Subject: Rodless air cylinder for our hire machines

Hello,

We hire out small packing and labelling machines. We need a rodless air cylinder for them: a sliding table driven by air, with 100 mm of stroke and an adjustable stop at each end. We would take 1,500 a year.

The machines run two shifts, come back full of paper dust, and are reset for the next customer by people who may never have seen them before. Each end position must therefore move inwards by at least 10 mm with ordinary hand tools, and then stay put. The table has to come to rest without hammering. We overhaul after about five million single strokes, and the cylinder should last until then.

It needs the thrust of a 25 mm round bore, on filtered air at 1.5 to 8 bar. The payload is up to 16 kg, low and central on the table, and the speed is up to 1000 mm/s. The cylinder lies flat.

The space is 320 mm long with the stops backed right out, 100 mm wide, and 42 mm high from the machine bed to the top of the table. Please keep the mass under 1.5 kg, because our fitters change cylinders at arm's length.

It has to fit what we already have:
- Machine bed: four M5 screws, put in from above, on 266 x 30 mm.
- Tooling plates: four M5 threads in the table, on 64 x 40 mm.
- Hoses: G1/8 ports. On some machines both hoses must come in at the same end, and that can be either end.
- Position switches: ours fit the standard 4 mm C-slot and go in from the side.

Please tell us plainly if any of this can't be had together.

Regards,
Purchasing, machine hire

# The design

**What the table has to survive**

A 25 mm bore has 491 mm² of area, so the thrust is 491 × 0.6 = 295 N at 6 bar and 393 N at 8 bar. The payload weighs 16 × 9.81 = 157 N, which is little. The stops set the hard case. At 1 m/s, 16 kg carries 8 J, and the air keeps pushing while the table slows down. The five million strokes are therefore five million blows, and they matter more than the weight.

**Getting 491 mm² under 42 mm**

A magnetic coupling would avoid a slot, but its sleeve surrounds the tube. With 1 mm of tube wall, about 5 mm of magnets and 3 mm of housing on each side, it measures 25 + 18 = 43 mm before any table is added. I choose a slotted tube, with a yoke that joins piston and table through the slot.

A round bore is still too tall. I need 6.5 mm of tube under the bore and 14.5 mm from its top to the table's top, and 25 mm between them makes 46 mm. A flattened oval, 34.1 × 16 mm, has the same area and brings the table's top to 37 mm.

The length follows from the stroke: 100 mm of travel, 121 mm of piston group, two 8 mm spigots and 1 mm of end clearance make a 238 mm tube. Two 20 mm covers bring it to 278 mm. The table is 93 mm long. A 130 mm table would spread its bearings further, but with the stops backed out it would need 324 mm.

**A tube that is open along its top**

Pressure tries to spread the slot, and the floor of the tube resists it. At the end of the floor's flat part, 8 bar gives (0.8 × 16 × 11.25 + 0.8 × 9.05² / 2) × 6 / 6.5² = 25 MPa of bending and 2 MPa of pull. The thinner roof, 12.4 mm from the middle, sees about 0.8 × 12.4 × 7 × 6 / 3.7² = 30 MPa. Both are low for 6063-T6, which yields at about 170 MPa and bears about 70 MPa in fatigue.

About 920 mm² of section over 238 mm weighs 0.59 kg in aluminium. In steel it would be 1.7 kg, over the limit for the whole cylinder. The tube is extruded as a closed hollow and drawn to size. The slot is milled afterwards, and the tube is hard anodised. The profile also carries the switch grooves, the clamping grooves and two air passages.

**Two strips that part for the yoke**

A polyamide elastomer belt closes the slot from inside. A hardened 420 steel band, 0.15 mm thick, keeps dust out from above and is held down by magnet strips. Acetal separators on the yoke press the belt down 7.7 mm and lift the band 7.5 mm, in bows that travel with the table.

The bows are long to keep the strains low. The belt bends to R97, which strains its 2.5 mm height by less than 2.5 / 97 = 2.6 %. The band bends to R62: 200,000 × 0.15 / (2 × 62) = 240 MPa. A TPU scraper under the table wipes the tube, and its end blocks lay the band down again.

**Stops beside the slot, and the yaw they cause**

Air cushions alone can't do the job. A cushion pipe works over the last 17 mm, so a stop set 10 mm inwards leaves only 7 mm of it. I keep the cushions and add a bridge at each end, with a bought M10 × 1 absorber and an M6 stop bolt.

A central absorber would cause no yaw, but its body runs back over the cover, where the clamp for belt and band stands 32 mm high. Another 10 mm of absorber and the bridge's wall would pass 42 mm. Absorber and bolt therefore sit 24.5 mm to either side.

The absorber takes 5.9 J over 7 mm. The bolt lands after 6.5 mm, so 5.5 J can be used. For strength I take the full 5.9 J over 6.5 mm: 908 N, or 908 × 0.0245 = 22 N m of yaw.

Two acetal wear rings in the bore resist this yaw. Their outer lands are 100 mm apart, so each takes 222 N. Plastic alone would bend under that, so two aluminium horns at each end of the 6061-T6 yoke reach 24 mm into each ring. The moment at their roots is 222 × 30 = 6.7 N m, shared by two horns of about 70 mm³ section modulus: 48 MPa before the notch effect, which may double it.

The yoke's neck is 3.5 mm wide in a 4.5 mm slot and has R2 roots. I estimate about 110 MPa there, reversing. Handbooks give 6061-T6 about 97 MPa for 500 million reversals; our 2.5 million allow more, but 908 N is only the absorber's mean force. Before release the neck must be worked out with the peak force, and if it fails, the yoke needs a stronger alloy, such as 7075-T6. This is also the spot to watch in the life test.

**Carrying the load and passing on the thrust**

Four acetal pads run on the tube's 11° slopes, which also centre the table. With 157 N on about 410 mm² they see 0.4 MPa. Each piston pushes on its wear ring, the ring on the yoke, and two keys under the table take the thrust. The four M4 table screws only hold the table down.

**Both hoses at either end**

Each cover has one open side port and two plugged end ports. The side port feeds its own chamber and one passage along the tube, so the end ports of either cover reach both chambers. At 1 m/s the air moves through the 3.5 mm links at 491 / 9.6 = 51 m/s.

There is no wiring on the cylinder. Magnets in the wear rings trip the customer's switches.

**Making 1,500 a year**

Tube, table, yoke, covers, clamp holders and clamp blocks start as extruded lengths, because the profile supplies grooves, dovetail and hooks, and machining adds the rest. Bridges are milled from flat bar. Pistons, wear rings, separators, pads, belt clamps and scraper repeat enough to be injection moulded. Pistons, wear rings and pads get draft, and the rings have lands where they must run true. Seals are moulded in NBR. Brass pipes and needles and C45 stoppers and bolts are turned.

Absorbers, belt, magnets, O-rings, pins, plugs and screws are bought.

**Building it and opening it again**

The yoke is built up with rings, magnets, pistons, pins and separators. It slides into the tube with the belt threaded through it. Covers follow, then belt clamps, dust band, and the table with its pads, stoppers and scraper. The clamp holders slide in from the ends, and their set screws fix belt and band. The stop units go on last. To change the dust band, a fitter removes the stop units, the clamp holders and the table; the covers stay on.

**Check against the brief**

- Stroke 100 mm: met.
- Thrust of a 25 mm bore: met in area, 491 mm². Friction, and smooth running at 1.5 bar, where only 74 N is available, are to be tested.
- 8 bar: met in the tube at about 30 MPa. Sealing is to be tested.
- 16 kg and 1000 mm/s: missed together. At 8 bar the absorbers allow the full payload 0.6 m/s: 2.9 J of motion plus 393 × 0.0065 = 2.6 J of thrust uses the whole 5.5 J. At 1000 mm/s their limit is 5 kg. The load's height may lower both. Will any of your machines go beyond these limits? Before release for those, their load must run on a guide of its own, against absorbers on the machine sized for up to 8 J of motion plus the work of the thrust, which costs room beside the cylinder and a second setting at each reset.
- Stops: range met, 12 mm at each end, with hex keys and spanners; that they stay put is to be tested. Freeing an absorber also loosens one side of its bridge, which then rests on the cover. A bridge moved away from the cover needs a spacer. Bolt and absorber must move by the same number of turns, or braking travel is lost or the absorber bottoms before the bolt lands. People new to the machine need a label that says so, which isn't in the model yet.
- Rest without hammering: to be tested, within those speeds.
- Five million strokes: missed by the absorbers, which take 2.5 million blows each and are rated for about 2 million, so they must be changed before the overhaul. Can your fitters do that by 2 × 2 = 4 million single strokes? If not, I must find a type rated for at least 2.5 million blows before release. A thread over M10 would foul the cover and a bed screw, so it would need a new bridge and table that set the absorbers higher and further out. The rest is to be tested, the yoke's neck and horns and the pads above all. Neither this change nor the one for loads beyond the speed and payload limits is in the model yet: it still has the M10 × 1 absorbers with their present bridge and table, and it lacks the separate guide and the absorbers on the machine.
- Length: met, 287 of 320 mm with the absorbers backed out. Width: met, 88 of 100 mm. Height: met, 37 of 42 mm. Hose fittings are not counted: the covers leave them 18.5 mm at each side and 21 mm at each end. Is that enough for yours?
- Mass: met, about 1.3 of 1.5 kg.
- Bed, tooling and port threads: met, but at each end the head of one bed screw passes the absorber by only about 0.4 mm. The screw can shift by 0.25 mm in its hole, so the tolerances here must be worked out before release. Both hoses at either end: met, by moving plugs; speed through the long passage is to be tested.
- Switches: the groove fits; the switching point is to be tested.
- Dust: to be tested.

The weak side is a tall or offset load. I expect only about 1.2 N m of roll to be allowable, which is 157 N less than 8 mm off centre. Height counts at the stops: braking 16 kg from 0.6 m/s takes 2.9 / 0.0065 = 446 N. With the load's centre 20 mm above the table, that pitches it with 446 × 0.027 = 12 N m, twice the 6 N m that I expect to allow. Such loads need a guide of their own.

design.py (build123d, millimetres) builds the pieces and their assembly, and ends with product, the parts list, where each made piece names the folder of its shop programs. Its other words: bodies: what moves as one, the first standing still; joins: how the copies of a body hold; joints: a tree, each at 0 in the pose drawn; after: joints that move first; holds_by: the pair that keeps a setting, or hand, or load; flexible: thin and springy; stops: copies that meet at the end of a range; followers: pushed along until they touch; order: each copy with the way it comes from, and how far; show: about six seconds of the product at work; tube: a soft hose that may be pinched shut; bends: pressed aside as the other moves; in_place: wound, tied or threaded where it sits; carries: the load of its use; yearly: how many are made in a year; spec: the ratings, loads, sizes and flows of such a product; drives: what moves each axis; tools: tool points with their payload. Part 1 of 2:

FILE: design.py
"""Rodless air cylinder, 25 mm bore and 100 mm stroke, with air cushions and two stroke adjusting units."""
from math import atan, cos, degrees, hypot, pi, radians, sin, tan

from build123d import *


# Threads (diameter, pitch) and edges
M3, M4, M5, M6 = (3, 0.5), (4, 0.7), (5, 0.8), (6, 1)
M5_FINE, M10_FINE = (5, 0.5), (10, 1)
G_EIGHTH = (9.728, 0.907)  # G1/8 ports to ISO 228, which also take R1/8 taper fittings with sealant
M3_CLEAR, M4_CLEAR, M5_CLEAR = 3.4, 4.5, 5.5
M3_HEAD, M4_HEAD = (5.5, 2.5), (7, 3)  # socket heads to ISO 4762: diameter, key
M3_SINK, M4_SINK = (6, 3.3), (8, 4.3)  # their counterbores: diameter, depth
MOUTH = 0.2  # chamfer on a tapped or reamed hole
EDGE = 0.4  # chamfer round a milled end face
CHIP_ROOM = 0.6  # pilot hole under a broached socket
DRAFT, ROOT_R = 0.6, 0.5  # draft and inside radius of the mouldings
LEAD_ANGLE = 30  # of the lead-ins that seals and belt pass

# Axis
STROKE = 100
TABLE_X = 20  # the table's place, from the middle of the stroke
SETTING, SETTING_RANGE = 7, 12  # what each stop takes off the stroke, and the most that it can
BAR_RATED, BAR_MOST = 6, 8
PAYLOAD_KG, SPEED = 16, 1000

# Tube
TUBE_L, TUBE_W, TUBE_H = STROKE + 138, 62, 26
CROWN, ROOF = 9.5, 11  # half width of the flat crown; slope beside it
TUBE_R = 1
GROOVE_W, GROOVE_DEPTH, CLAMP_GROOVE_Z, SWITCH_GROOVE_Z = 4, 4, 14.5, 7.5
SWITCH_D, SWITCH_MOUTH, SWITCH_IN = 4.2, 3, 2.5  # standard 4 mm C-slot, for switches that drop in from the side and lock by a screw
BORE_W, BORE_H, BORE_Z = 34.1, 16, 14.5  # oval with the area of a 25 mm circle, which the extruder draws to size
BORE_TOP = BORE_Z + BORE_H / 2
BORE_AREA = (BORE_W - BORE_H) * BORE_H + pi * BORE_H**2 / 4
BORE_LEAD = 0.7  # more than the piston seal's lip can stand out
SLOT_W, SLOT_MOUTH = 4.5, 6.2  # the slot flares above its throat, and the belt's barbs latch there
BELT_SEAT = [(4.6, 0), (3, 0.8), (3, 1.1)]  # the chamfer and step under the slot
BAND_W, BAND_T, BAND_PLAY = 12, 0.15, 0.1
BAND_Z = TUBE_H - BAND_T  # it lies flush with the crown
STRIP_W, STRIP_T, STRIP_Y, STRIP_PLAY = 1.9, 0.8, 5.1, 0.05  # magnet strips under the band
PASSAGE_D, PASSAGE_Y, PASSAGE_Z = 4, 21.5, 8  # air to the far cover
PASSAGE_RING, PASSAGE_SEAT = (4, 1.5), (7.2, 1.15)
TUBE_TAP_DEPTH = 11

# Head cover
COVER_T, COVER_W, COVER_H, COVER_R = 20, 63, 27.5, 3
COVER_SCREW_Y, COVER_SCREW_Z, LOW_SCREW_Y, LOW_SCREW_Z, COVER_SCREW_L = 24, 19, 9, 3.8, 25
SIDE_PORT_X, SIDE_PORT_Z, SIDE_PORT_DEPTH = 6.5, 9.5, 12.5
END_PORT_Y, END_PORT_Z = 24, 8
PORT_THREAD_L = 9.2  # 7.4 of full thread to ISO 16030, and the tap's lead
PLUG_L, PLUG_SUNK, PLUG_SOCKET = 5, 0.3, (5, 3)
MOUNT_X, MOUNT_Y, MOUNT_SINK_D, MOUNT_SINK_Z = 14, 15, 9.5, 23.5  # for M5 screws
SPIGOT_L, SPIGOT_PLAY, SPIGOT_LEAD = 8, 0.15, 0.6
GASKET_CORD, GASKET_X, GASKET_GROOVE_W, GASKET_GROOVE_DEPTH = 2, -4.5, 2.8, 1.6
GALLERY_D, GALLERY_Z, GALLERY_PAST, LINK_D = 4.5, 11, 2.5, 3.5  # drillings from the ports
BYPASS_D, BYPASS_Z = 2, 15.4  # from the cushion chamber to the needle
HOLDER_W, HOLDER_H, DOVETAIL = 16.5, 32, 76
HOLDER_X = 0.3  # it stands clear of the stop bridge, which butts on the cover alone
HOLDER_LIFT = 0.8  # it slides in this much lower, where the dovetail has 0.4 of play
HOLDER_ROOM_W, HOLDER_ROOM_Z, HOLDER_WALL, HOLDER_ROOM_R = 12.4, 26.9, 1.5, 1.6
SET_SCREW_X, SET_SCREW_L, SET_SCREW_SOCKET = (6.5, 13.5), 5, (1.5, 1.95)
CLAMP_L, CLAMP_W, CLAMP_T, CLAMP_RAIL, CLAMP_X = 16.5, 12, 0.8, 1.2, 8.6  # belt clamp

# Air cushion
PIPE_D, PIPE_BORE, PIPE_L, PIPE_FOOT, PIPE_COLLAR, PIPE_NOSE = 5, 3.5, 22, 7, (7, 1), (4.2, 3.5)
PRESS = 0.03  # a pressed shank is this much over its hole
SPRUNG = 0.06  # spring pins and retaining rings are drawn this much over their holes; free, they are 0.2 to 0.4 over
PIPE_HOLE_X = 8.5
NEEDLE_X, NEEDLE_Y, NEEDLE_TOP, NEEDLE_SOCKET = 6, -13, 24, (2, 1.6)
SEAT_D, SEAT_Z, NEEDLE_BORE, NEEDLE_TAP_Z = 2, 14.3, 3.8, 20.7
NEEDLE_HEAD_L, NEEDLE_STEM, NEEDLE_CONE, NEEDLE_TIP = 3, 3.7, 10, 2
NEEDLE_RING, NEEDLE_GROOVE, NEEDLE_GROOVE_Z, NEEDLE_LAND = (1.8, 1.1), (2, 1.6), 17.3, 0.6
NEEDLE_OPEN = 0.6  # lift off its seat, half of the most
RETAINER_D, RETAINER_BORE, RETAINER_T, RETAINER_Z = 6, 3.6, 0.3, NEEDLE_TOP + 2 * NEEDLE_OPEN  # keeps the needle from being screwed out

# Table
TABLE_L, TABLE_W, TABLE_H, TABLE_GAP, TABLE_EDGE = 93, 61, 37, 1.5, 0.8
TABLE_TOP = [(12.5, 0), (10.5, 1), (8.5, 1), (7, 0.4)]  # the grooves and the middle strip: y, depth
WORK_X, WORK_Y, WORK_DEPTH = 32, 20, 8  # M5 holes for the load
TABLE_SCREW_X, TABLE_SCREW_Y, TABLE_SCREW_L = 14, 21, 8
BRACKET_Z, BRACKET_SINK, BRACKET_DEPTH = 31, (10, 2), 9.5  # M5 hole for a floating bracket
STOP_Y, STOP_Z = 24.5, 29.7  # the lines of stop bolts and absorbers
STOPPER_HEAD, STOPPER_SHANK, STOPPER_SINK = (7, 2.5), (4, 5), 8
STOPPER_NECK, STOPPER_HOLE_DEPTH = (3.5, 0.9), 9.5
POCKET_L, POCKET_W, POCKET_R, CHANNEL_L, CHANNEL_W = 43.2, 52, 3.2, 78, 14  # for yoke and band
ARCH_L, ARCH_Z = 48, 34.3  # the channel is deeper over the band's crest
KEY_W, KEY_Y, KEY_PLAY = 12, 17, 0.05  # keys that take the thrust
PAD_L, PAD_W, PAD_R, PAD_X, PAD_Y, PAD_TOP, PAD_PLAY = 16, 7, 1.5, 32, 13.2, 29, 0.1  # slide bearings
RIB_D, RIB_H, RIB_X, RIB_CRUSH = 1.2, 2, 3.5, 0.045  # crush ribs that keep them in their pockets
SCRAPER_IN, SCRAPER_BAR, SCRAPER_T = 0.4, 4.5, 0.9
LIP_W, LIP_T, LIP_TIP, LIP_SQUEEZE = 2.2, 0.7, 0.2, 0.25  # its lip, drawn as moulded: it presses on tube and band with about 8 N in all
PRESSER_W, PRESSER_LEAD = 11, 0.6  # blocks behind the lip that lay the band back on its magnets
TONGUE_W, TONGUE_SQUEEZE, TONGUE_PLAY, TONGUE_IN = 2, 0.1, 0.2, 3.7  # the scraper's tongues, tight in their grooves and free at the floor
END_TONGUE_L, END_TONGUE_Z, SIDE_TONGUE_L, SIDE_TONGUE_Z = 26, 29.5, 16, 26

# Yoke, pistons, wear rings, separators
YOKE_L, YOKE_W, YOKE_PLAY, YOKE_ROOM, YOKE_ROOM_R = 40, 31, 0.5, (11, 11), 1.5
NECK_W, NECK_R = 3.5, 2  # the neck bears the yaw of each stop: its roots are as round as the slot's flare and the belt's seat allow
HORN_L, HORN_Y, HORN_IN, HORN_R = 24, 7.2, 2.2, 1.5  # two horns at each end carry a wear ring: length, inner flank, depth inside the bore, corners
HORN_SEAT, HORN_PRESS = 4, 0.045  # the ring is tight on a seat at root and tip
HORN_STEP = (HORN_L - HORN_SEAT) * tan(radians(DRAFT))  # the tip is smaller by the draft of the ring's socket
WING_W, WING_TOP, WING_GAP, SADDLE_W, SADDLE_Z, WING_LEAD = 50, 31, 0.6, 13, 29, 2
CATCH_X, CATCH_W, CATCH_L, CATCH_DEPTH, CATCH_PLAY = 8, 2.5, 10, 0.9, 0.1  # grooves for the separators' pawls
PIN_D, PIN_L, PIN_X, PIN_Z, PIN_WALL, PIN_SLIT = 3, 24, 16, 13.2, 0.6, 0.4
PIN_HOLE = 3.4  # loose in the piston, so that the thrust goes through the wear ring
RING_L, RING_PLAY, RING_LAND, RING_WAIST, RING_END = 35, 0.15, 10, 0.3, 3.5  # a land at each end runs in the bore
RING_CHANNEL, RING_ROOF_L = 10, 14
MAGNET_D, MAGNET_T, MAGNET_Y, MAGNET_PLAY, MAGNET_FLOOR = 8, 6, 10.5, 0.15, 1.4  # neodymium, 4 mT in the switch groove
SEAT_L, FLANGE_T, FLANGE_PLAY, SEAL_H = 3.5, 2, 0.4, 2.2  # piston head
SHANK_D, SHANK_L, SHANK_PLAY, BLADE, BLADE_L, BLADE_TIP = 9.4, 19, 0.3, (3.4, 5.4), 23.5, (3.5, 1.2)
SOCKET_D, SOCKET_DEPTH, SOCKET_MOUTH, PISTON_WALL = 6.2, 22.5, (7.6, 1.3), 1.6  # the piston's hollows
CUSHION_GROOVE, CUSHION_FLOAT = (9, 2.5), (0.2, 0.4)  # the cushion seal's groove; its room there, outward and along
CUSHION_D, CUSHION_T, CUSHION_LAND, CUSHION_RELIEF = 7.6, 1.5, 0.4, 0.1  # its body; the land on its back
CUSHION_SQUEEZE, CUSHION_BEAD, CUSHION_FLARE = 0.2, 0.3, 0.6  # the bead that grips the pipe, and its lead-in
CUSHION_LUGS, CUSHION_GAP = 4, 3  # the lugs that keep it in the groove, and the air's way between them
SEAL_L, SEAL_SQUEEZE, SEAL_HEEL, SEAL_LIP, SEAL_CUP = 3.2, 0.25, 0.15, 0.8, 1.5
RING_X = YOKE_L / 2 + RING_L  # where the piston's head bears on its wear ring
HEAD_L = SEAT_L + FLANGE_T
BARB, SHOE_W, SHOE_L, WEB_W, GUIDE_L, PAWL_T = 0.7, 6, 6, 2.6, 6, 1.2  # separator

# Seal belt and dust band, which pass under and over the yoke in a wave that travels with it
BELT_H, BELT_T, BELT_DIP, BELT_RUN = 2.5, 1.2, 7.7, 54  # the wave bends it by 1.8 %
BELT_LIP = [(4.4, 0), (4.4, 0.1), (3.6, 0.5), (2.5, 0.6), (2.9, 0.8), (2.9, 1.1)]  # with the side rib that seats on the step
BELT_RIB = [(2.2, 1.1), (2.2, 1.7), (2.45, 2.15), (2.15, BELT_H), (1.8, BELT_H), (1.75, 0.9), (1.5, 0.9), (1.1, BELT_T)]  # its barb springs through the throat and draws the lip onto its seat
BELT_END = TUBE_L / 2 + 17.5  # cut stroke plus 274 long, and trimmed to this after fitting
BAND_RISE, BAND_RUN, BAND_END = 7.5, 42.5, TUBE_L / 2 + 16  # it ends past both set screws
RUB = 0.05  # belt and band are drawn this far off the guides that they rub on

# Stroke adjusting units
BRIDGE_T, BRIDGE_W, BRIDGE_H, BRIDGE_Z, BRIDGE_RELIEF = 19, 88, 36.5, 22, (17, 21, 0.6)
FLUTE_Y, FLUTE_W, FLUTE_DEPTH, FLUTE_R = 16, 8, 0.4, 1  # two shallow grooves across its top
SLIT_W, SLIT_Z = 0.8, 29
ABSORBER_FIT = "4H"  # the bridge's thread is tapped and gauged to this class before anodising, so that the slit grips any 6g absorber
BRIDGE_SCREW_PITCH, BRIDGE_SCREW_Y, BRIDGE_SCREW_L = 10, 38.5, 16
BLOCK_Z, BLOCK_GAP, BLOCK_HEEL, HOOK_L = 14, 0.4, 1.5, 3
HEEL_GAP = 0.1  # tightening closes it; the block is drawn before it has rocked
BOLT_L, BOLT_EDGE, BOLT_SOCKET = 46, 0.7, (3, 3.5)
NUT_AF, NUT_T = 10, 3
ABSORBER_L, ABSORBER_NOSE, ABSORBER_FLATS, ROD_D, ROD_STROKE, ROD_SPARE = 46.7, (7.5, 3), (8.7, 6), 3, 7, 0.5
ROD_INSIDE = 8
BRIDGE_X = (TUBE_L - BRIDGE_T) / 2
BOLT_X = (STROKE + TABLE_L) / 2 - SETTING

UP, DOWN = (Align.CENTER, Align.CENTER, Align.MIN), (Align.CENTER, Align.CENTER, Align.MAX)
SIDES = (1, -1)


def roof(y):
    """Height of the tube's top at y."""
    return TUBE_H - max(abs(y) - CROWN, 0) * tan(radians(ROOF))


def mirrored(half):
    """A closed outline from its right half, given from the bottom upward."""
    return [*half, *[(-y, z) for y, z in reversed(half) if y]]


def corners(sketch, *points):
    """The corners of a symmetric sketch at these points and their mirror images."""
    return [v for v in sketch.vertices() if any(hypot(abs(v.X) - y, v.Y - z) < 0.01 for y, z in points)]


def across(x, z=0):
    """The plane square to the stroke at x."""
    return Plane.YZ.offset(x).shift_origin((x, 0, z))


def facing(point, way):
    return Plane(origin=point, z_dir=way)


def oval(inset):
    """The bore's outline, made smaller all round."""
    return SlotOverall(BORE_W - 2 * inset, BORE_H - 2 * inset)


def drill_depth(thread, depth):
    return round(depth + 1.6 * thread[1], 1)


def tapped_hole(thread, depth, drilled=None):
    """A blind thread with a chamfered mouth, and the tap drill's hole under it."""
    d, pitch = thread
    CounterSinkHole(d / 2, d / 2 + MOUTH, depth, 90)
    Hole(round(d - pitch, 1) / 2, drilled or drill_depth(thread, depth))


def hex_socket(z, key, depth):
    with BuildSketch(Plane.XY.offset(z)) as socket:
        RegularPolygon(key / 2, 6, major_radius=False)
    extrude(socket.sketch, -depth, mode=Mode.SUBTRACT)


def edges_at(part, x, reach):
    """The edges that lie in the plane at x, within reach of the axis."""
    boxes = [(edge, edge.bounding_box()) for edge in part.edges()]
    return [edge for edge, box in boxes if abs(box.min.X - x) + abs(box.max.X - x) < 0.01 and max(box.max.Y, -box.min.Y) < reach]


def ends(part):
    faces = part.faces().filter_by(Axis.X).sort_by(Axis.X)
    return faces[0], faces[-1]


def lead(step):
    """Length of a lead-in that opens by step."""
    return step / tan(radians(LEAD_ANGLE))


def wave(rise, run):
    """Radius and angle of the two arcs that lift a strip by rise over the length run."""
    return (run**2 + rise**2) / (4 * abs(rise)), 2 * degrees(atan(abs(rise) / run))


def sag(radius, run):
    return radius - (radius**2 - run**2) ** 0.5


def wave_path(end, z, rise, run):
    """The underside of belt or band: straight in the slot, and one long bow of height rise past the yoke."""
    with BuildLine(Plane.XZ) as path:
        ThreePointArc((TABLE_X - run / 2, z + rise / 2), (TABLE_X, z + rise), (TABLE_X + run / 2, z + rise / 2))
        for side in SIDES:
            TangentArc((TABLE_X + side * run, z), (TABLE_X + side * run / 2, z + rise / 2), tangent=(-side, 0))
            Line((TABLE_X + side * run, z), (side * end, z))
    return Wire(path.edges())


# Sections

def tube_section():
    """As extruded: a web still closes the slot."""
    side = TUBE_W / 2
    with BuildSketch() as section:
        Polygon(*mirrored([(side, 0), (side, roof(side)), (CROWN, TUBE_H)]), align=None)
        fillet(corners(section, (side, 0), (side, roof(side))), TUBE_R)
        for z, width, depth in ((CLAMP_GROOVE_Z, GROOVE_W, GROOVE_DEPTH), (SWITCH_GROOVE_Z, SWITCH_MOUTH, SWITCH_IN)):
            with Locations(*[(s * side, z) for s in SIDES]):
                Rectangle(2 * depth, width, mode=Mode.SUBTRACT)
            fillet(corners(section, *[(side, z + s * width / 2) for s in SIDES]), EDGE)
        with Locations(*[(s * (side - SWITCH_IN), SWITCH_GROOVE_Z) for s in SIDES]):
            Circle(SWITCH_D / 2, mode=Mode.SUBTRACT)
        with Locations((0, BORE_Z)):
            SlotOverall(BORE_W, BORE_H, mode=Mode.SUBTRACT)
        Polygon(*mirrored([(BELT_SEAT[0][0], BORE_Z), *[(y, BORE_TOP + z) for y, z in BELT_SEAT]]), align=None, mode=Mode.SUBTRACT)
        with Locations((0, BAND_Z)):
            Rectangle(BAND_W + 2 * BAND_PLAY, TUBE_H - BAND_Z, align=(Align.CENTER, Align.MIN), mode=Mode.SUBTRACT)
        with Locations(*[(s * STRIP_Y, BAND_Z) for s in SIDES]):
            Rectangle(STRIP_W + 2 * STRIP_PLAY, 2 * STRIP_T, mode=Mode.SUBTRACT)
        with Locations(*[(s * PASSAGE_Y, PASSAGE_Z) for s in SIDES]):
            Circle(PASSAGE_D / 2, mode=Mode.SUBTRACT)
    return section.sketch


def dovetail(z):
    """Half width of the clamp holder's dovetail at height z."""
    return HOLDER_W / 2 + (COVER_H - z) / tan(radians(DOVETAIL))


def cover_section():
    side = COVER_W / 2
    shoulder = COVER_H - (side - HOLDER_W / 2) * tan(radians(ROOF))
    with BuildSketch() as section:
        Polygon(*mirrored([(side, 0), (side, shoulder), (HOLDER_W / 2, COVER_H), (dovetail(BORE_TOP), BORE_TOP)]), align=None)
        fillet(corners(section, (side, shoulder)), COVER_R)
        fillet(corners(section, (side, 0)), TUBE_R)
    return section.sketch


def holder_section():
    foot = BORE_TOP + HOLDER_LIFT
    with BuildSketch() as section:
        Polygon(*mirrored([(dovetail(foot), foot), (HOLDER_W / 2, COVER_H), (HOLDER_W / 2, HOLDER_H)]), align=None)
        chamfer(corners(section, (HOLDER_W / 2, HOLDER_H)), EDGE)
    return section.sketch


def table_section():
    side = TABLE_W / 2
    with BuildSketch() as section:
        under = [(y, roof(y) + TABLE_GAP) for y in (CROWN, side)]
        Polygon(*mirrored([*under, (side, TABLE_H), *[(y, TABLE_H - depth) for y, depth in TABLE_TOP]]), align=None)
        chamfer(corners(section, (side, TABLE_H)), TABLE_EDGE)
    return section.sketch


def yoke_section():
    neck, side, saddle = NECK_W / 2, WING_W / 2, SADDLE_W / 2
    with BuildSketch() as section:
        with Locations((0, BORE_Z)):
            oval(YOKE_PLAY)
            Rectangle(YOKE_W, BORE_H, mode=Mode.INTERSECT)
        under = [(y, roof(y) + WING_GAP) for y in (neck, CROWN, side)]
        Polygon(*mirrored([(neck, BORE_Z), *under, (side, WING_TOP), (saddle, WING_TOP), (saddle, SADDLE_Z)]), align=None)
        fillet(corners(section, under[0], (neck, BORE_TOP - YOKE_PLAY)), NECK_R)
        with Locations((0, BORE_Z)):
            RectangleRounded(*YOKE_ROOM, YOKE_ROOM_R, mode=Mode.SUBTRACT)
    return section.sketch


def bridge_section():
    """It sits on the outer part of both slopes, and clears the crown and the band."""
    side, (relief_y, seat_y, relief) = BRIDGE_W / 2, BRIDGE_RELIEF
    eaves = CROWN + (TUBE_H - BRIDGE_Z) / tan(radians(ROOF))
    under = [(CROWN, TUBE_H + relief), (relief_y, roof(relief_y) + relief), (seat_y, roof(seat_y)), (eaves, BRIDGE_Z), (side, BRIDGE_Z)]
    with BuildSketch() as section:
        Polygon(*mirrored([*under, (side, BRIDGE_H)]), align=None)
        chamfer(corners(section, (side, BRIDGE_H)), EDGE)
    return section.sketch


def block_section():
    """The screws draw its hook against the top of the tube's groove, and rock it onto its heel."""
    side, flank, hook_z = BRIDGE_W / 2, TUBE_W / 2 + BLOCK_GAP, CLAMP_GROOVE_Z + GROOVE_W / 2
    tip, top, heel = TUBE_W / 2 - HOOK_L, BRIDGE_Z - BLOCK_GAP, BRIDGE_Z - HEEL_GAP
    with BuildSketch() as section:
        Polygon((tip, BLOCK_Z), (side, BLOCK_Z), (side, heel), (side - BLOCK_HEEL, heel), (side - BLOCK_HEEL - BLOCK_GAP, top), (flank, top), (flank, hook_z), (tip, hook_z), align=None)
        chamfer(corners(section, (tip, BLOCK_Z), (tip, hook_z), (side, BLOCK_Z)), EDGE)
    return section.sketch


def belt_section():
    with BuildSketch() as section:
        Polygon(*mirrored(BELT_LIP + BELT_RIB), align=None)
    return section.sketch


# Fixed pieces

def make_tube():
    with BuildPart() as tube:
        extrude(Plane.YZ * tube_section(), TUBE_L / 2, dir=(1, 0, 0), both=True)
        with BuildSketch(Plane.YZ):
            Polygon(*mirrored([(SLOT_W / 2, BORE_TOP), (SLOT_W / 2, BAND_Z - lead((SLOT_MOUTH - SLOT_W) / 2)), (SLOT_MOUTH / 2, BAND_Z)]), align=None)
        extrude(amount=TUBE_L / 2, both=True, mode=Mode.SUBTRACT)
        for s in SIDES:
            x = s * TUBE_L / 2
            with BuildSketch(across(x, BORE_Z)):
                oval(-BORE_LEAD)
            extrude(amount=-s * 2 * lead(BORE_LEAD), taper=LEAD_ANGLE, mode=Mode.SUBTRACT)
            with Locations(*[facing((x, y, COVER_SCREW_Z), (s, 0, 0)) for y in (COVER_SCREW_Y, -COVER_SCREW_Y)]):
                tapped_hole(M4, TUBE_TAP_DEPTH)
            with Locations(facing((x, s * LOW_SCREW_Y, LOW_SCREW_Z), (s, 0, 0))):
                tapped_hole(M3, TUBE_TAP_DEPTH)
            with Locations(*[facing((x, y, PASSAGE_Z), (s, 0, 0)) for y in (PASSAGE_Y, -PASSAGE_Y)]):
                Hole(PASSAGE_SEAT[0] / 2, PASSAGE_SEAT[1])
    return tube.part


def make_head_cover():
    """x = 0 is the face on the tube. The open port feeds this cover's chamber and the passage beside it; the other passage comes from the far cover."""
    needle_core, needle_drilled = M5_FINE[0] - M5_FINE[1], drill_depth(M5_FINE, COVER_H - NEEDLE_TAP_Z)
    with BuildPart() as cover:
        extrude(Plane.YZ * cover_section(), COVER_T, dir=(1, 0, 0))
        chamfer(ends(cover)[1].edges(), EDGE)
        with BuildSketch(across(0, BORE_Z)):
            oval(SPIGOT_PLAY)
        extrude(amount=-SPIGOT_L)
        chamfer(ends(cover)[0].edges(), SPIGOT_LEAD)
        with BuildSketch(across(GASKET_X, BORE_Z)):
            oval(0)
            SlotOverall(BORE_W - 2 * GASKET_GROOVE_DEPTH, BORE_H - 2 * GASKET_GROOVE_DEPTH, mode=Mode.SUBTRACT)
        extrude(amount=GASKET_GROOVE_W / 2, both=True, mode=Mode.SUBTRACT)
        # End face: screws and end ports
        with Locations(*[facing((COVER_T, s * COVER_SCREW_Y, COVER_SCREW_Z), (1, 0, 0)) for s in SIDES]):
            CounterBoreHole(M4_CLEAR / 2, M4_SINK[0] / 2, M4_SINK[1], COVER_T)
        with Locations(facing((COVER_T, LOW_SCREW_Y, LOW_SCREW_Z), (1, 0, 0))):
            CounterBoreHole(M3_CLEAR / 2, M3_SINK[0] / 2, M3_SINK[1], COVER_T)
        with Locations(*[facing((COVER_T, s * END_PORT_Y, END_PORT_Z), (1, 0, 0)) for s in SIDES]):
            tapped_hole(G_EIGHTH, PORT_THREAD_L)
        with Locations(*[facing((0, s * PASSAGE_Y, PASSAGE_Z), (-1, 0, 0)) for s in SIDES]):
            Hole(LINK_D / 2, COVER_T - PORT_THREAD_L)
        # Side port and gallery
        with Locations(facing((SIDE_PORT_X, -COVER_W / 2, SIDE_PORT_Z), (0, -1, 0))):
            tapped_hole(G_EIGHTH, PORT_THREAD_L, SIDE_PORT_DEPTH)
        with Locations(facing((NEEDLE_X, -COVER_W / 2, GALLERY_Z), (0, -1, 0))):
            Hole(GALLERY_D / 2, COVER_W / 2 + GALLERY_PAST)
        # Spigot face: cushion pipe and bypass
        with Locations(facing((-SPIGOT_L, 0, BORE_Z), (-1, 0, 0))):
            CounterSinkHole(PIPE_D / 2, PIPE_D / 2 + MOUTH, SPIGOT_L + PIPE_HOLE_X, 90)
        with Locations(facing((-SPIGOT_L, NEEDLE_Y, BYPASS_Z), (-1, 0, 0))):
            Hole(BYPASS_D / 2, SPIGOT_L + NEEDLE_X)
        # Top: needle and mounting holes
        with Locations((NEEDLE_X, NEEDLE_Y, COVER_H)):
            CounterBoreHole(M5_FINE[0] / 2, RETAINER_D / 2, COVER_H - RETAINER_Z, COVER_H - NEEDLE_TAP_Z)
            Hole(needle_core / 2, needle_drilled)
            Hole(SEAT_D / 2, COVER_H - GALLERY_Z)
        with Locations((NEEDLE_X, NEEDLE_Y, COVER_H - needle_drilled)):
            CounterSinkHole(NEEDLE_BORE / 2, needle_core / 2, COVER_H - needle_drilled - SEAT_Z, 2 * LEAD_ANGLE)
        with Locations(*[(MOUNT_X, s * MOUNT_Y, COVER_H) for s in SIDES]):
            CounterBoreHole(M5_CLEAR / 2, MOUNT_SINK_D / 2, COVER_H - MOUNT_SINK_Z, COVER_H)
    return cover.part


def make_clamp_holder():
    """Its set screws press band and belt down, and so jack it tight in the cover's dovetail."""
    with BuildPart() as holder:
        extrude(across(HOLDER_X) * holder_section(), COVER_T - HOLDER_X, dir=(1, 0, 0))
        chamfer([edge for face in ends(holder) for edge in face.edges()], EDGE)
        with BuildSketch(Plane.XY.offset(HOLDER_ROOM_Z)):
            RectangleRounded(2 * (COVER_T - HOLDER_WALL), HOLDER_ROOM_W, HOLDER_ROOM_R)
        extrude(amount=BORE_TOP - HOLDER_ROOM_Z, mode=Mode.SUBTRACT)
        with Locations(*[(x, 0, HOLDER_H) for x in SET_SCREW_X]):
            CounterSinkHole(M3[0] / 2, M3[0] / 2 + MOUTH, HOLDER_H - HOLDER_ROOM_Z, 90)
    return holder.part


def make_belt_clamp():
    """z = 0 is its top, which carries the band; the keel presses the belt between its ribs."""
    with BuildPart() as clamp:
        Box(CLAMP_L, CLAMP_W, CLAMP_T, align=DOWN)
        Box(CLAMP_L, WEB_W, BAND_Z - BORE_TOP - BELT_T, align=DOWN)
        with Locations(*[(0, s * (CLAMP_W - CLAMP_RAIL) / 2) for s in SIDES]):
            Box(CLAMP_L, CLAMP_RAIL, BAND_Z - BORE_TOP - EDGE, align=DOWN)
    return clamp.part


def make_cushion_pipe():
    """z = 0 is the collar's face on the cover; the pipe points along +z."""
    r, foot, bore = PIPE_D / 2, (PIPE_D + PRESS) / 2, PIPE_BORE / 2
    (collar_d, collar_t), (nose_d, nose_l) = PIPE_COLLAR, PIPE_NOSE
    with BuildPart() as pipe:
        with BuildSketch(Plane.XZ):
            Polygon((bore, -PIPE_FOOT), (foot - MOUTH, -PIPE_FOOT), (foot, 3 * MOUTH - PIPE_FOOT), (foot, 0), (collar_d / 2, 0), (collar_d / 2, collar_t),
                    (r, collar_t), (r, PIPE_L - nose_l), (nose_d / 2, PIPE_L), (bore, PIPE_L), align=None)
        revolve(axis=Axis.Z)
    return pipe.part


def needle_outline():
    """Radius and height above the seat, from the tip to the head, without the O-ring's groove."""
    slope, stem, head = tan(radians(NEEDLE_CONE)), NEEDLE_STEM / 2, M5_FINE[0] / 2
    land, top = NEEDLE_GROOVE_Z - NEEDLE_GROOVE[1] / 2 - NEEDLE_LAND - SEAT_Z, NEEDLE_TOP - SEAT_Z
    return [(SEAT_D / 2 - NEEDLE_TIP * slope, -NEEDLE_TIP), (SEAT_D / 2 + land * slope, land), (stem, land), (stem, top - NEEDLE_HEAD_L),
            (head - EDGE, top - NEEDLE_HEAD_L), (head, top - NEEDLE_HEAD_L + EDGE), (head, top)]


def make_cushion_needle():
    """z = 0 is where its cone shuts on the seat."""
    top = NEEDLE_TOP - SEAT_Z
    with BuildPart() as needle:
        with BuildSketch(Plane.XZ):
            Polygon((0, -NEEDLE_TIP), *needle_outline(), (0, top), align=None)
            with Locations((NEEDLE_GROOVE[0] / 2, NEEDLE_GROOVE_Z - SEAT_Z)):
                Rectangle(NEEDLE_STEM, NEEDLE_GROOVE[1], align=(Align.MIN, Align.CENTER), mode=Mode.SUBTRACT)
        revolve(axis=Axis.Z)
        hex_socket(top, *NEEDLE_SOCKET)
        with Locations((0, 0, top)):
            Hole(NEEDLE_SOCKET[0] / 2, NEEDLE_SOCKET[1] + CHIP_ROOM)
    return needle.part


def make_dust_band():
    with BuildPart() as band:
        with BuildSketch(across(-BAND_END, BAND_Z)):
            Rectangle(BAND_W, BAND_T, align=(Align.CENTER, Align.MIN))
        sweep(path=wave_path(BAND_END, BAND_Z, BAND_RISE, BAND_RUN))
    return band.part


# Moving pieces

def pocket_outline():
    """Room under the table for the yoke's wings and the band's wave, with a key left standing at each side."""
    with BuildSketch() as pocket:
        Rectangle(POCKET_L, POCKET_W)
        Rectangle(CHANNEL_L, CHANNEL_W)
        with Locations(*[(0, s * POCKET_W / 2) for s in SIDES]):
            Rectangle(KEY_W - 2 * KEY_PLAY, POCKET_W - 2 * KEY_Y, mode=Mode.SUBTRACT)
        fillet(pocket.vertices(), POCKET_R)
    return pocket.sketch


def pad_outline(play):
    """One end is round and one square, so that a pad fits its pocket only with its sole sloping the right way."""
    with BuildSketch() as outline:
        SlotOverall(PAD_L + 2 * play, PAD_W + 2 * play)
        RectangleRounded(PAD_L / 2 + play, PAD_W + 2 * play, PAD_R + play, align=(Align.MIN, Align.CENTER))
    return outline.sketch


PADS = [Location((a * PAD_X, b * PAD_Y, PAD_TOP), (0, 0, 90 - 90 * b)) for a in SIDES for b in SIDES]
TONGUES = [*[((a * (TABLE_L / 2 - TONGUE_IN), 0), END_TONGUE_L, 90, END_TONGUE_Z) for a in SIDES],
           *[((a * PAD_X, b * (TABLE_W / 2 - TONGUE_IN)), SIDE_TONGUE_L, 0, SIDE_TONGUE_Z) for a in SIDES for b in SIDES]]  # middle, length, angle, top
TABLE_SCREWS = [(a * TABLE_SCREW_X, b * TABLE_SCREW_Y) for a in SIDES for b in SIDES]
WORK_HOLES = [(a * WORK_X, b * WORK_Y) for a in SIDES for b in SIDES]


def make_table():
    with BuildPart() as table:
        extrude(Plane.YZ * table_section(), TABLE_L / 2, dir=(1, 0, 0), both=True)
        chamfer([edge for face in ends(table) for edge in face.edges()], EDGE)
        # Underside
        extrude(Plane.XY.offset(WING_TOP) * pocket_outline(), WING_TOP, dir=(0, 0, -1), mode=Mode.SUBTRACT)
        with BuildSketch(Plane.XY.offset(ARCH_Z)):
            RectangleRounded(ARCH_L, CHANNEL_W, POCKET_R)
        extrude(amount=WING_TOP - ARCH_Z, mode=Mode.SUBTRACT)
        for place in PADS:
            extrude(place * pad_outline(PAD_PLAY), PAD_TOP, dir=(0, 0, -1), mode=Mode.SUBTRACT)
        for middle, length, angle, top in TONGUES:
            with BuildSketch(Plane.XY.offset(top)):
                with Locations(middle):
                    SlotOverall(length, TONGUE_W, angle)
            extrude(amount=-top, mode=Mode.SUBTRACT)
        # Top
        with Locations(*[(x, y, TABLE_H) for x, y in WORK_HOLES]):
            tapped_hole(M5, WORK_DEPTH)
        with Locations(*[(x, y, TABLE_H) for x, y in TABLE_SCREWS]):
            CounterBoreHole(M4_CLEAR / 2, M4_SINK[0] / 2, M4_SINK[1], TABLE_H - WING_TOP)
        # Flanks and ends
        for s in SIDES:
            with Locations(facing((0, s * (TABLE_W / 2 - BRACKET_SINK[1]), BRACKET_Z), (0, s, 0))):
                Cylinder(BRACKET_SINK[0] / 2, BRACKET_SINK[1], align=UP, mode=Mode.SUBTRACT)
                tapped_hole(M5, BRACKET_DEPTH - BRACKET_SINK[1])
            with Locations(*[facing((s * (TABLE_L / 2 - STOPPER_HEAD[1]), y, STOP_Z), (s, 0, 0)) for y in (STOP_Y, -STOP_Y)]):
                Cylinder(STOPPER_SINK / 2, STOPPER_HEAD[1], align=UP, mode=Mode.SUBTRACT)
                CounterSinkHole(STOPPER_SHANK[0] / 2, STOPPER_SHANK[0] / 2 + MOUTH, STOPPER_HOLE_DEPTH - STOPPER_HEAD[1], 90)
    return table.part


def make_stopper():
    """z = 0 is the underside of its head."""
    (head_d, head_t), (shank_d, shank_l), (neck_d, neck_l) = STOPPER_HEAD, STOPPER_SHANK, STOPPER_NECK
    with BuildPart() as stopper:
        Cylinder(head_d / 2, head_t, align=UP)
        Cylinder(neck_d / 2, neck_l, align=DOWN)
        with Locations((0, 0, -neck_l)):
            Cylinder((shank_d + PRESS) / 2, shank_l - neck_l, align=DOWN)
        rims = stopper.edges().filter_by(GeomType.CIRCLE).sort_by(Axis.Z)
        chamfer([rims[0], rims[-1]], EDGE)
    return stopper.part


def make_slide_bearing():
    """The pad on the far slope; z = 0 is its top."""
    y = PAD_W / 2 + PAD_PLAY + RIB_CRUSH - RIB_D / 2
    with BuildPart() as pad:
        with BuildSketch(Plane.XY.offset(-EDGE)) as outline:
            add(pad_outline(0))
        extrude(amount=-2 * (PAD_TOP - roof(PAD_Y)), taper=2 * DRAFT)
        extrude(outline.sketch, EDGE, taper=45)
        split(bisect_by=facing((0, 0, roof(PAD_Y) - PAD_TOP), (0, sin(radians(ROOF)), cos(radians(ROOF)))))
        with Locations(*[(a * RIB_X, b * y, -EDGE) for a in SIDES for b in SIDES]):
            Cylinder(RIB_D / 2, RIB_H - EDGE, align=DOWN)
            Cone(RIB_D / 2, RIB_D / 2 - EDGE, EDGE * 0.75, align=UP)
    return pad.part


def dish(*outline):
    """A plate that follows the tube's roof. Its edge runs upward through the points (inset from the table's rim, height over the tube)."""
    with BuildPart() as plate:
        with BuildSketch(Plane.XZ) as lengthwise:
            Polygon(*mirrored([(TABLE_L / 2 - inset, TUBE_H + height) for inset, height in outline]), align=None)
        extrude(amount=CROWN, both=True)
        for s in SIDES:
            extrude(Pos(0, s * CROWN) * lengthwise.sketch, TABLE_W / 2, dir=(0, s * cos(radians(ROOF)), -sin(radians(ROOF))))
        with BuildSketch(Plane.YZ):
            edge = [(TABLE_W / 2 - inset, roof(TABLE_W / 2 - inset) + height) for inset, height in outline]
            Polygon(*mirrored([(edge[0][0], 0), *edge, (edge[-1][0], TABLE_H)]), align=None)
        extrude(amount=TABLE_L / 2, both=True, mode=Mode.INTERSECT)
    return plate.part


def scraper_hollow():
    """The room inside the lip, under the frame."""
    return dish((SCRAPER_IN + LIP_TIP, -LIP_SQUEEZE), (SCRAPER_IN + LIP_W, TABLE_GAP - SCRAPER_T))


def make_scraper():
    """A soft frame against the table's underside, with a lip that slants out and down all round."""
    rim, sole = SCRAPER_IN + SCRAPER_BAR, TABLE_GAP - SCRAPER_T
    with BuildPart() as scraper:
        add(dish((SCRAPER_IN, -LIP_SQUEEZE), (SCRAPER_IN, LIP_T - LIP_SQUEEZE), (SCRAPER_IN + LIP_W, sole + LIP_T), (SCRAPER_IN + LIP_W, TABLE_GAP)))
        add(scraper_hollow(), mode=Mode.SUBTRACT)
        with BuildSketch():
            RectangleRounded(TABLE_L - 2 * rim, TABLE_W - 2 * rim, 1)
        extrude(amount=TABLE_H, mode=Mode.SUBTRACT)
        for s in SIDES:
            inner, outer = TABLE_L / 2 - rim, TABLE_L / 2 - SCRAPER_IN - LIP_W - PRESSER_LEAD
            with BuildSketch(Plane.XZ):
                Polygon(*[(s * x, TUBE_H + z) for x, z in ((inner, sole), (inner + PRESSER_LEAD, RUB), (outer, RUB), (outer, sole))], align=None)
            extrude(amount=PRESSER_W / 2, both=True)
        for (x, y), size, angle, top in TONGUES:
            root, crest = roof(y) + sole + MOUTH, top - TONGUE_PLAY - EDGE
            with BuildSketch(Plane.XY.offset(crest)) as tongue:
                with Locations((x, y)):
                    SlotOverall(size + 2 * TONGUE_SQUEEZE, TONGUE_W + 2 * TONGUE_SQUEEZE, angle)
            extrude(amount=root - crest)
            extrude(tongue.sketch, EDGE, taper=45)
    return scraper.part


def notch():
    """The notch in the far wing for the table's key, with a lead-in; it runs on into the air."""
    side, floor, mouth = KEY_W / 2, KEY_Y - EDGE, WING_W / 2
    with BuildSketch() as cut:
        Polygon(*mirrored([(side, floor), (side, mouth - WING_LEAD), (side + 2 * WING_LEAD, mouth + WING_LEAD), (side + 2 * WING_LEAD, mouth + KEY_W)]), align=None)
        fillet(corners(cut, (side, floor)), POCKET_R)
    return cut.sketch


def horns(inset):
    """The outlines of both horns at their root, made smaller all round."""
    with BuildSketch() as outline:
        oval(HORN_IN + inset)
        Rectangle(2 * (HORN_Y + inset), BORE_H, mode=Mode.SUBTRACT)
        fillet([v for v in outline.vertices() if abs(v.X) < HORN_Y + inset + 0.01], HORN_R - inset)
    return outline.sketch


def make_yoke():
    """Its horns take side load, lift and the yaw of each stop far into the wear rings, whose walls are only squeezed."""
    with BuildPart() as yoke:
        extrude(Plane.YZ * yoke_section(), YOKE_L / 2, dir=(1, 0, 0), both=True)
        extrude(across(0, BORE_Z) * horns(0), YOKE_L / 2 + HORN_SEAT, both=True)
        fillet(yoke.edges(Select.NEW), ROOT_R)
        extrude(across(0, BORE_Z) * horns(HORN_STEP), YOKE_L / 2 + HORN_L, both=True)
        chamfer([edge for s in SIDES for edge in edges_at(yoke, s * (YOKE_L / 2 + HORN_L), BORE_W)], EDGE)
        for angle in (0, 180):
            extrude(Location((0, 0, BORE_TOP), angle) * notch(), WING_TOP, dir=(0, 0, 1), mode=Mode.SUBTRACT)
        chamfer([edge for edge in yoke.edges().group_by(Axis.Z)[-1] if abs(edge.center().X) < KEY_W / 2 + WING_LEAD and abs(edge.center().Y) > SADDLE_W], EDGE)
        with Locations(*[(x, y, WING_TOP) for x, y in TABLE_SCREWS]):
            CounterSinkHole(M4[0] / 2, M4[0] / 2 + MOUTH, WING_TOP - BORE_TOP, 90)
        with BuildSketch(Plane.XY.offset(SADDLE_Z)):
            with Locations(*[(s * CATCH_X, 0) for s in SIDES]):
                SlotOverall(CATCH_L, CATCH_W, 90)
        extrude(amount=-CATCH_DEPTH, mode=Mode.SUBTRACT)
        with Locations(*[facing((a * PIN_X, b * YOKE_W / 2, PIN_Z), (0, b, 0)) for a in SIDES for b in SIDES]):
            CounterSinkHole(PIN_D / 2, PIN_D / 2 + EDGE, YOKE_W / 2, 90)
    return yoke.part


def make_wear_ring():
    """Origin on the bore's axis, in the face that the piston's head bears on; the yoke lies toward -x."""
    radius, _ = wave(BELT_DIP, BELT_RUN)
    crest, ceiling, slope = (BELT_RUN - RING_X, BORE_H / 2 - RUB), RING_CHANNEL / 2, tan(radians(DRAFT))
    foot, seat = (-RING_ROOF_L, crest[1] - sag(radius, crest[0] + RING_ROOF_L)), (SHANK_D + SHANK_PLAY) / 2
    pocket, mouth = MAGNET_T + MAGNET_PLAY, HORN_PRESS - HORN_SEAT * slope
    with BuildPart() as ring:
        with BuildSketch(across(0)):
            oval(RING_PLAY + RING_WAIST)
        extrude(amount=-RING_L)
        for x, way in ((-RING_LAND, 1), (RING_LAND - RING_L, -1)):
            with BuildSketch(across(x)) as land:
                oval(RING_PLAY)
            extrude(amount=way * RING_LAND)
            extrude(land.sketch, -way * lead(RING_WAIST), taper=LEAD_ANGLE)
        # Channel for belt and piston shank; the end wall and the ramp that lays the belt back into the slot are left standing
        with BuildPart(mode=Mode.SUBTRACT):
            with BuildSketch(across(0, -RING_CHANNEL / 2)):
                RectangleRounded(RING_CHANNEL, BORE_H, 1, align=(Align.CENTER, Align.MIN))
            extrude(amount=-RING_L, taper=-DRAFT)
            with BuildSketch(Plane.XZ):
                with BuildLine():
                    TangentArc(crest, foot, tangent=(-1, 0))
                    Polyline(foot, (-RING_ROOF_L, ceiling + RING_ROOF_L * slope), (-RING_END, ceiling + RING_END * slope), (-RING_END, -BORE_H), (1, -BORE_H), (1, crest[1]), crest)
                make_face()
            extrude(amount=RING_CHANNEL, both=True, mode=Mode.SUBTRACT)
        fillet([edge for edge in ring.edges() if abs(edge.center().X + (RING_END + RING_ROOF_L) / 2) < 0.01 and edge.center().Z < ceiling + EDGE], 2 * ROOT_R)
        # Sockets for the horns, with a lead-in
        extrude(across(-RING_L) * horns(mouth - ROOT_R), ROOT_R, taper=45, mode=Mode.SUBTRACT)
        extrude(across(-RING_L) * horns(mouth), RING_L - pocket - MAGNET_FLOOR, taper=DRAFT, mode=Mode.SUBTRACT)
        fillet(edges_at(ring, -pocket - MAGNET_FLOOR, BORE_W), ROOT_R)
        # Seat for the piston's shank, pockets for the magnet
        with Locations(facing((0, 0, 0), (1, 0, 0))):
            Cone(seat - RING_END * slope, seat, RING_END, align=DOWN, mode=Mode.SUBTRACT)
            Cone(seat - ROOT_R, seat + ROOT_R, 2 * ROOT_R, align=DOWN, mode=Mode.SUBTRACT)
        with BuildSketch(across(0)):
            with Locations(*[(s * MAGNET_Y, 0) for s in SIDES]):
                Circle(MAGNET_D / 2 + MAGNET_PLAY)
        extrude(amount=-pocket, taper=DRAFT, mode=Mode.SUBTRACT)
        fillet(edges_at(ring, -pocket, BORE_W), ROOT_R)
    return ring.part


def piston_moulding():
    """Origin on the bore's axis, in the back of the head; the air lies toward +x."""
    with BuildPart() as piston:
        with BuildSketch(across(HEAD_L)):
            oval(FLANGE_PLAY)
        extrude(amount=-FLANGE_T, taper=DRAFT)
        with BuildSketch(across(SEAT_L)):
            oval(SEAL_H)
        extrude(amount=-SEAT_L, taper=DRAFT)
        with BuildSketch(across(0)):
            Circle(SHANK_D / 2)
        extrude(amount=-SHANK_L, taper=DRAFT)
        with BuildSketch(across(-SHANK_L, PIN_Z - BORE_Z)):
            RectangleRounded(*BLADE, 2 * EDGE)
        extrude(amount=-BLADE_L, taper=DRAFT)
        with BuildSketch(Plane.XZ):  # the belt passes over the blade's tip
            x, z = -SHANK_L - BLADE_L, PIN_Z - BORE_Z + BLADE[1] / 2
            Polygon((x, z - BLADE_TIP[1]), (x + BLADE_TIP[0], z), (x, z), align=None)
        extrude(amount=BLADE[0], both=True, mode=Mode.SUBTRACT)
        # Socket for the cushion pipe, and cored sides
        with BuildSketch(across(HEAD_L)):
            Circle(SOCKET_D / 2)
        extrude(amount=-SOCKET_DEPTH, taper=DRAFT, mode=Mode.SUBTRACT)
        with BuildSketch(across(HEAD_L)):
            Circle(SOCKET_MOUTH[0] / 2)
        extrude(amount=-SOCKET_MOUTH[1] - CUSHION_GROOVE[1], taper=DRAFT, mode=Mode.SUBTRACT)
        with BuildSketch(across(HEAD_L)) as cores:
            oval(SEAL_H + PISTON_WALL)
            Circle(CUSHION_GROOVE[0] / 2 + PISTON_WALL, mode=Mode.SUBTRACT)
            fillet([v for v in cores.vertices() if abs(v.X) < CUSHION_GROOVE[0] / 2 + 1], 0.8)
        extrude(amount=FLANGE_T - HEAD_L, taper=DRAFT, mode=Mode.SUBTRACT)
        for x, reach in ((0, RING_CHANNEL / 2), (-SHANK_L, BLADE[0]), (HEAD_L - SOCKET_DEPTH, SOCKET_D), (FLANGE_T, BORE_W)):
            fillet(edges_at(piston, x, reach), ROOT_R)
        fillet(edges_at(piston, SEAT_L, BORE_W / 2 - SEAL_H / 2), SEAT_L - SEAL_L)
    return piston.part


def make_piston():
    with BuildPart() as piston:
        add(piston_moulding())
        with BuildSketch(across(HEAD_L - SOCKET_MOUTH[1])):
            Circle(CUSHION_GROOVE[0] / 2)
        extrude(amount=-CUSHION_GROOVE[1], mode=Mode.SUBTRACT)
        with Locations(facing((PIN_X - RING_X, 0, PIN_Z - BORE_Z), (0, 1, 0))):
            Hole(PIN_HOLE / 2, BLADE[0])
    return piston.part


def oval_ring(section):
    """Sweeps a section, drawn as (x, depth inside the bore), once round the oval."""
    with BuildPart() as ring:
        with BuildLine(Plane.YZ) as path:
            straight, r = (BORE_W - BORE_H) / 2, BORE_H / 2
            for s in SIDES:
                Line((-straight, s * r), (straight, s * r))
                ThreePointArc((s * straight, r), (s * (straight + r), 0), (s * straight, -r))
        sweep(Plane((0, 0, BORE_H / 2), x_dir=(1, 0, 0), z_dir=(0, 1, 0)) * section, Wire(path.edges()))
    return ring.part


def make_piston_seal():
    """A cup seal as moulded: both lips stand out by their squeeze. Its heel is at x = 0."""
    outer, inner = -SEAL_SQUEEZE, SEAL_H + SEAL_SQUEEZE
    with BuildSketch() as section:
        Polygon((0, SEAL_HEEL), (SEAL_L, outer), (SEAL_L, outer + SEAL_LIP), (SEAL_L - SEAL_CUP, SEAL_H / 2 - SEAL_HEEL), (SEAL_L - SEAL_CUP, SEAL_H / 2 + SEAL_HEEL),
                (SEAL_L, inner - SEAL_LIP), (SEAL_L, inner), (0, SEAL_H - SEAL_HEEL), align=None)
    return oval_ring(section.sketch)


def make_cushion_seal():
    """A floating check seal, with its lugs to the chamber (+z). Trapped air presses its back (z = 0) on the groove's wall; fresh air lifts it off, and passes round it between the lugs."""
    outer, length = CUSHION_GROOVE[0] / 2 - CUSHION_FLOAT[0], CUSHION_GROOVE[1] - CUSHION_FLOAT[1]
    body, bead, edge = CUSHION_D / 2, PIPE_D / 2 - CUSHION_SQUEEZE, CUSHION_T - CUSHION_FLARE
    with BuildPart() as seal:
        with BuildSketch(Plane.XZ):
            Polygon((bead + EDGE, CUSHION_RELIEF), (body - CUSHION_LAND, 0), (body, 0), (body, CUSHION_T),
                    (bead + CUSHION_FLARE, CUSHION_T), (bead, edge), (bead, edge - CUSHION_BEAD), align=None)
        revolve(axis=Axis.Z)
        with BuildSketch():
            Circle(outer)
            Circle(body - CUSHION_LAND, mode=Mode.SUBTRACT)
            with PolarLocations(body, CUSHION_LUGS):
                Rectangle(outer, CUSHION_GAP, mode=Mode.SUBTRACT)
        extrude(amount=length)
    return seal.part


def make_separator():
    """Clips on the yoke's end (x = 0): the shoe lifts the band, and the web below it presses the belt down. The web's guide lies between belt and yoke, so that they can't meet."""
    end, sole, back = YOKE_L / 2, TUBE_H + WING_GAP, SADDLE_Z + PAWL_T
    crest, trough, ceiling = BAND_Z + BAND_RISE - RUB, BORE_TOP - BELT_DIP + BELT_T + RUB, BORE_Z + YOKE_ROOM[1] / 2 - CATCH_PLAY
    band_r, belt_r = wave(BAND_RISE, BAND_RUN)[0] - RUB, wave(BELT_DIP, BELT_RUN)[0] - BELT_T - RUB
    catch = CATCH_X + CATCH_W / 2 - end - CATCH_PLAY
    tip, shoulder = catch - CATCH_W + EDGE, (band_r**2 - (band_r - crest + back) ** 2) ** 0.5 - end
    shoe = [(x, crest - sag(band_r, end + x)) for x in (shoulder, 0, SHOE_L)]
    keel = [(x, trough + sag(belt_r, end + x)) for x in (-GUIDE_L, 0, SHOE_L)]
    with BuildPart() as separator:
        with BuildSketch(Plane.XZ):
            with BuildLine():
                Polyline(shoe[-1], (SHOE_L, sole), (0, sole), (0, SADDLE_Z), (catch, SADDLE_Z), (catch, SADDLE_Z - BARB), (catch - EDGE, SADDLE_Z - BARB),
                         (tip, SADDLE_Z + MOUTH), (tip, back), shoe[0])
                ThreePointArc(*shoe)
            make_face()
        extrude(amount=SHOE_W / 2, both=True)
        with BuildSketch(Plane.XZ) as web:
            with BuildLine():
                Polyline(keel[-1], (SHOE_L, sole), (0, sole), (0, ceiling), (1 - GUIDE_L, ceiling), (-GUIDE_L, ceiling - EDGE), keel[0])
                ThreePointArc(*keel)
            make_face()
            fillet([v for v in web.vertices() if v.Y < ceiling - 1.1 * EDGE or hypot(v.X - SHOE_L, v.Y - keel[-1][1]) < 0.01], 1)
        extrude(amount=WEB_W / 2, both=True)
    return separator.part


# Stroke adjusting unit

BRIDGE_SCREWS = [(a * BRIDGE_SCREW_PITCH / 2, b * BRIDGE_SCREW_Y) for b in SIDES for a in SIDES]

def make_stop_bridge():
    """The two far screws also draw the slit shut. It takes up the thread's play and grips the absorber before its ends meet; these then take the further pull, and spare the walls round the thread."""
    with BuildPart() as bridge:
        extrude(Plane.YZ * bridge_section(), BRIDGE_T / 2, dir=(1, 0, 0), both=True)
        for s in SIDES:
            for y, (d, _) in ((STOP_Y, M10_FINE), (-STOP_Y, M6)):
                with Locations(facing((s * BRIDGE_T / 2, y, STOP_Z), (s, 0, 0))):
                    CounterSinkHole(d / 2, d / 2 + MOUTH, BRIDGE_T, 90)
        with BuildSketch(across(0, BRIDGE_H - FLUTE_DEPTH)):
            with Locations(*[(s * FLUTE_Y, 0) for s in SIDES]):
                RectangleRounded(FLUTE_W, FLUTE_W, FLUTE_R, align=(Align.CENTER, Align.MIN))
        extrude(amount=BRIDGE_T / 2, both=True, mode=Mode.SUBTRACT)
        with Locations((0, STOP_Y, SLIT_Z)):
            Box(BRIDGE_T, BRIDGE_W / 2 - STOP_Y, SLIT_W, align=(Align.CENTER, Align.MIN, Align.CENTER), mode=Mode.SUBTRACT)
        with Locations(*[(x, y, BRIDGE_H) for x, y in BRIDGE_SCREWS]):
            CounterBoreHole(M4_CLEAR / 2, M4_SINK[0] / 2, M4_SINK[1], BRIDGE_H - BRIDGE_Z)
    return bridge.part


def make_clamp_block():
    with BuildPart() as block:
        extrude(Plane.YZ * block_section(), BRIDGE_T / 2, dir=(1, 0, 0), both=True)
        with Locations(*[(x, y, BRIDGE_Z - BLOCK_GAP) for x, y in BRIDGE_SCREWS if y > 0]):
            CounterSinkHole(M4[0] / 2, M4[0] / 2 + MOUTH, BRIDGE_Z - BLOCK_Z, 90)
    return block.part


def make_stop_bolt():
    """z = 0 is its hardened tip."""
    key, depth = BOLT_SOCKET
    with BuildPart() as bolt:
        Cylinder(M6[0] / 2, BOLT_L, align=UP)
        chamfer(bolt.edges().filter_by(GeomType.CIRCLE), BOLT_EDGE)
        hex_socket(BOLT_L, key, depth)
        with Locations((0, 0, BOLT_L)):
            Hole(key / 2, depth + CHIP_ROOM)
    return bolt.part


# Bought parts

def make_cap_screw(d, length, head_d, key):
    with BuildPart() as screw:
        Cylinder(head_d / 2, d, align=UP)
        Cylinder(d / 2, length, align=DOWN)
        rims = screw.edges().filter_by(GeomType.CIRCLE).sort_by(Axis.Z)
        chamfer([rims[0], rims[-1]], 0.1 * d)
        hex_socket(d, key, 0.55 * d)
    return screw.part


def make_grub(d, length, key, depth):
    """A set screw or port plug; z = 0 is its top."""
    with BuildPart() as grub:
        Cylinder(d / 2, length, align=DOWN)
        chamfer(grub.edges().sort_by(Axis.Z)[0], 0.36)
        hex_socket(0, key, depth)
    return grub.part


def make_lock_nut():
    with BuildPart() as nut:
        with BuildSketch():
            RegularPolygon(NUT_AF / 2, 6, major_radius=False)
        extrude(amount=NUT_T)
        with BuildSketch(Plane.XZ):
            Polygon((M6[0] / 2, 0), (NUT_AF / 2, 0), (NUT_AF / 2 + 1, 0.8), (NUT_AF / 2 + 1, NUT_T - 0.8), (NUT_AF / 2, NUT_T), (M6[0] / 2, NUT_T), align=None)
        revolve(axis=Axis.Z, mode=Mode.INTERSECT)
    return nut.part


def make_round(d, length, edge):
    """A magnet or absorber rod."""
    with BuildPart() as piece:
        Cylinder(d / 2, length, align=UP)
        chamfer(piece.edges().filter_by(GeomType.CIRCLE), edge)
    return piece.part


def make_spring_pin():
    with BuildPart() as pin:
        add(make_round(PIN_D + SPRUNG, PIN_L, 0.3))
        Cylinder(PIN_D / 2 - PIN_WALL, PIN_L, align=UP, mode=Mode.SUBTRACT)
        Box(PIN_SLIT, PIN_D, PIN_L, align=(Align.CENTER, Align.MIN, Align.MIN), mode=Mode.SUBTRACT)
    return pin.part


def make_needle_retainer():
    with BuildPart() as ring:
        with BuildSketch():
            Circle((RETAINER_D + SPRUNG) / 2)
            Circle(RETAINER_BORE / 2, mode=Mode.SUBTRACT)
            with PolarLocations(RETAINER_D / 2, 6):
                Circle(0.5, mode=Mode.SUBTRACT)
        extrude(amount=RETAINER_T)
    return ring.part


def make_o_ring(bore, cord):
    with BuildPart() as ring:
        Torus((bore + cord) / 2, cord / 2)
    return ring.part


def make_tube_gasket():
    with BuildSketch() as cord:
        with Locations((0, GASKET_GROOVE_DEPTH - GASKET_CORD / 2 + MOUTH)):
            Circle(GASKET_CORD / 2)
    return oval_ring(cord.sketch)


def make_seal_belt():
    with BuildPart() as belt:
        sweep(across(-BELT_END, BORE_TOP) * belt_section(), wave_path(BELT_END, BORE_TOP, -BELT_DIP, BELT_RUN))
    return belt.part


def make_magnet_strip():
    with BuildPart() as strip:
        Box(TUBE_L - 1, STRIP_W, STRIP_T, align=DOWN)
    return strip.part


def make_absorber():
    """z = 0 is the body's front face."""
    (nose_d, nose_l), (flats, flats_l) = ABSORBER_NOSE, ABSORBER_FLATS
    with BuildPart() as body:
        with Locations((0, 0, nose_l)):
            Cylinder(M10_FINE[0] / 2, ABSORBER_L - nose_l, align=UP)
        chamfer(body.edges().filter_by(GeomType.CIRCLE), 0.6)
        Cylinder(nose_d / 2, nose_l, align=UP)
        with Locations(*[(s * (flats / 2 + 1), 0, ABSORBER_L) for s in SIDES]):
            Box(2, M10_FINE[0], flats_l, align=DOWN, mode=Mode.SUBTRACT)
        Cylinder(ROD_D / 2 + 0.03, ROD_INSIDE + ROD_STROKE, align=UP, mode=Mode.SUBTRACT)
    return body.part


def pointing(point, way):
    """Places a part with its z along the stroke, toward +x (1) or -x (-1)."""
    return Location(point, (0, 90 * way, 0))


if __name__ == "__main__":
    END = [Location((0, 0, 0)), Location((0, 0, 0), (0, 0, 180))]  # right and left: the same pieces, turned half round
    COVER = [end * Location((TUBE_L / 2, 0, 0)) for end in END]
    SLIDE = Location((TABLE_X, 0, 0))
    PISTON = [SLIDE * end * Location((RING_X, 0, BORE_Z)) for end in END]
    NEEDLE = [cover * Location((NEEDLE_X, NEEDLE_Y, SEAT_Z + NEEDLE_OPEN)) for cover in COVER]

    cover, holder, belt_clamp, pipe, needle = make_head_cover(), make_clamp_holder(), make_belt_clamp(), make_cushion_pipe(), make_cushion_needle()
    stopper, pad, ring, piston, separator = make_stopper(), make_slide_bearing(), make_wear_ring(), make_piston(), make_separator()
    piston_seal, cushion_seal, bridge, block, bolt = make_piston_seal(), make_cushion_seal(), make_stop_bridge(), make_clamp_block(), make_stop_bolt()
    cover_screw, low_screw = make_cap_screw(M4[0], COVER_SCREW_L, *M4_HEAD), make_cap_screw(M3[0], COVER_SCREW_L, *M3_HEAD)
    table_screw, bridge_screw = make_cap_screw(M4[0], TABLE_SCREW_L, *M4_HEAD), make_cap_screw(M4[0], BRIDGE_SCREW_L, *M4_HEAD)
    set_screw, plug, nut = make_grub(M3[0], SET_SCREW_L, *SET_SCREW_SOCKET), make_grub(G_EIGHTH[0], PLUG_L, *PLUG_SOCKET), make_lock_nut()
    pin, magnet, strip = make_spring_pin(), make_round(MAGNET_D, MAGNET_T, 0.2), make_magnet_strip()
    gasket, passage_ring, needle_ring = make_tube_gasket(), make_o_ring(*PASSAGE_RING), make_o_ring(*NEEDLE_RING)
    absorber, rod, retainer = make_absorber(), make_round(ROD_D, ROD_STROKE + ROD_INSIDE, 0.3), make_needle_retainer()

    assembly = Compound(children=[
        Location((0, 0, 0)) * make_tube(),  # Tube-1
        *[Location((0, s * STRIP_Y, BAND_Z)) * strip for s in SIDES],  # Magnet strip
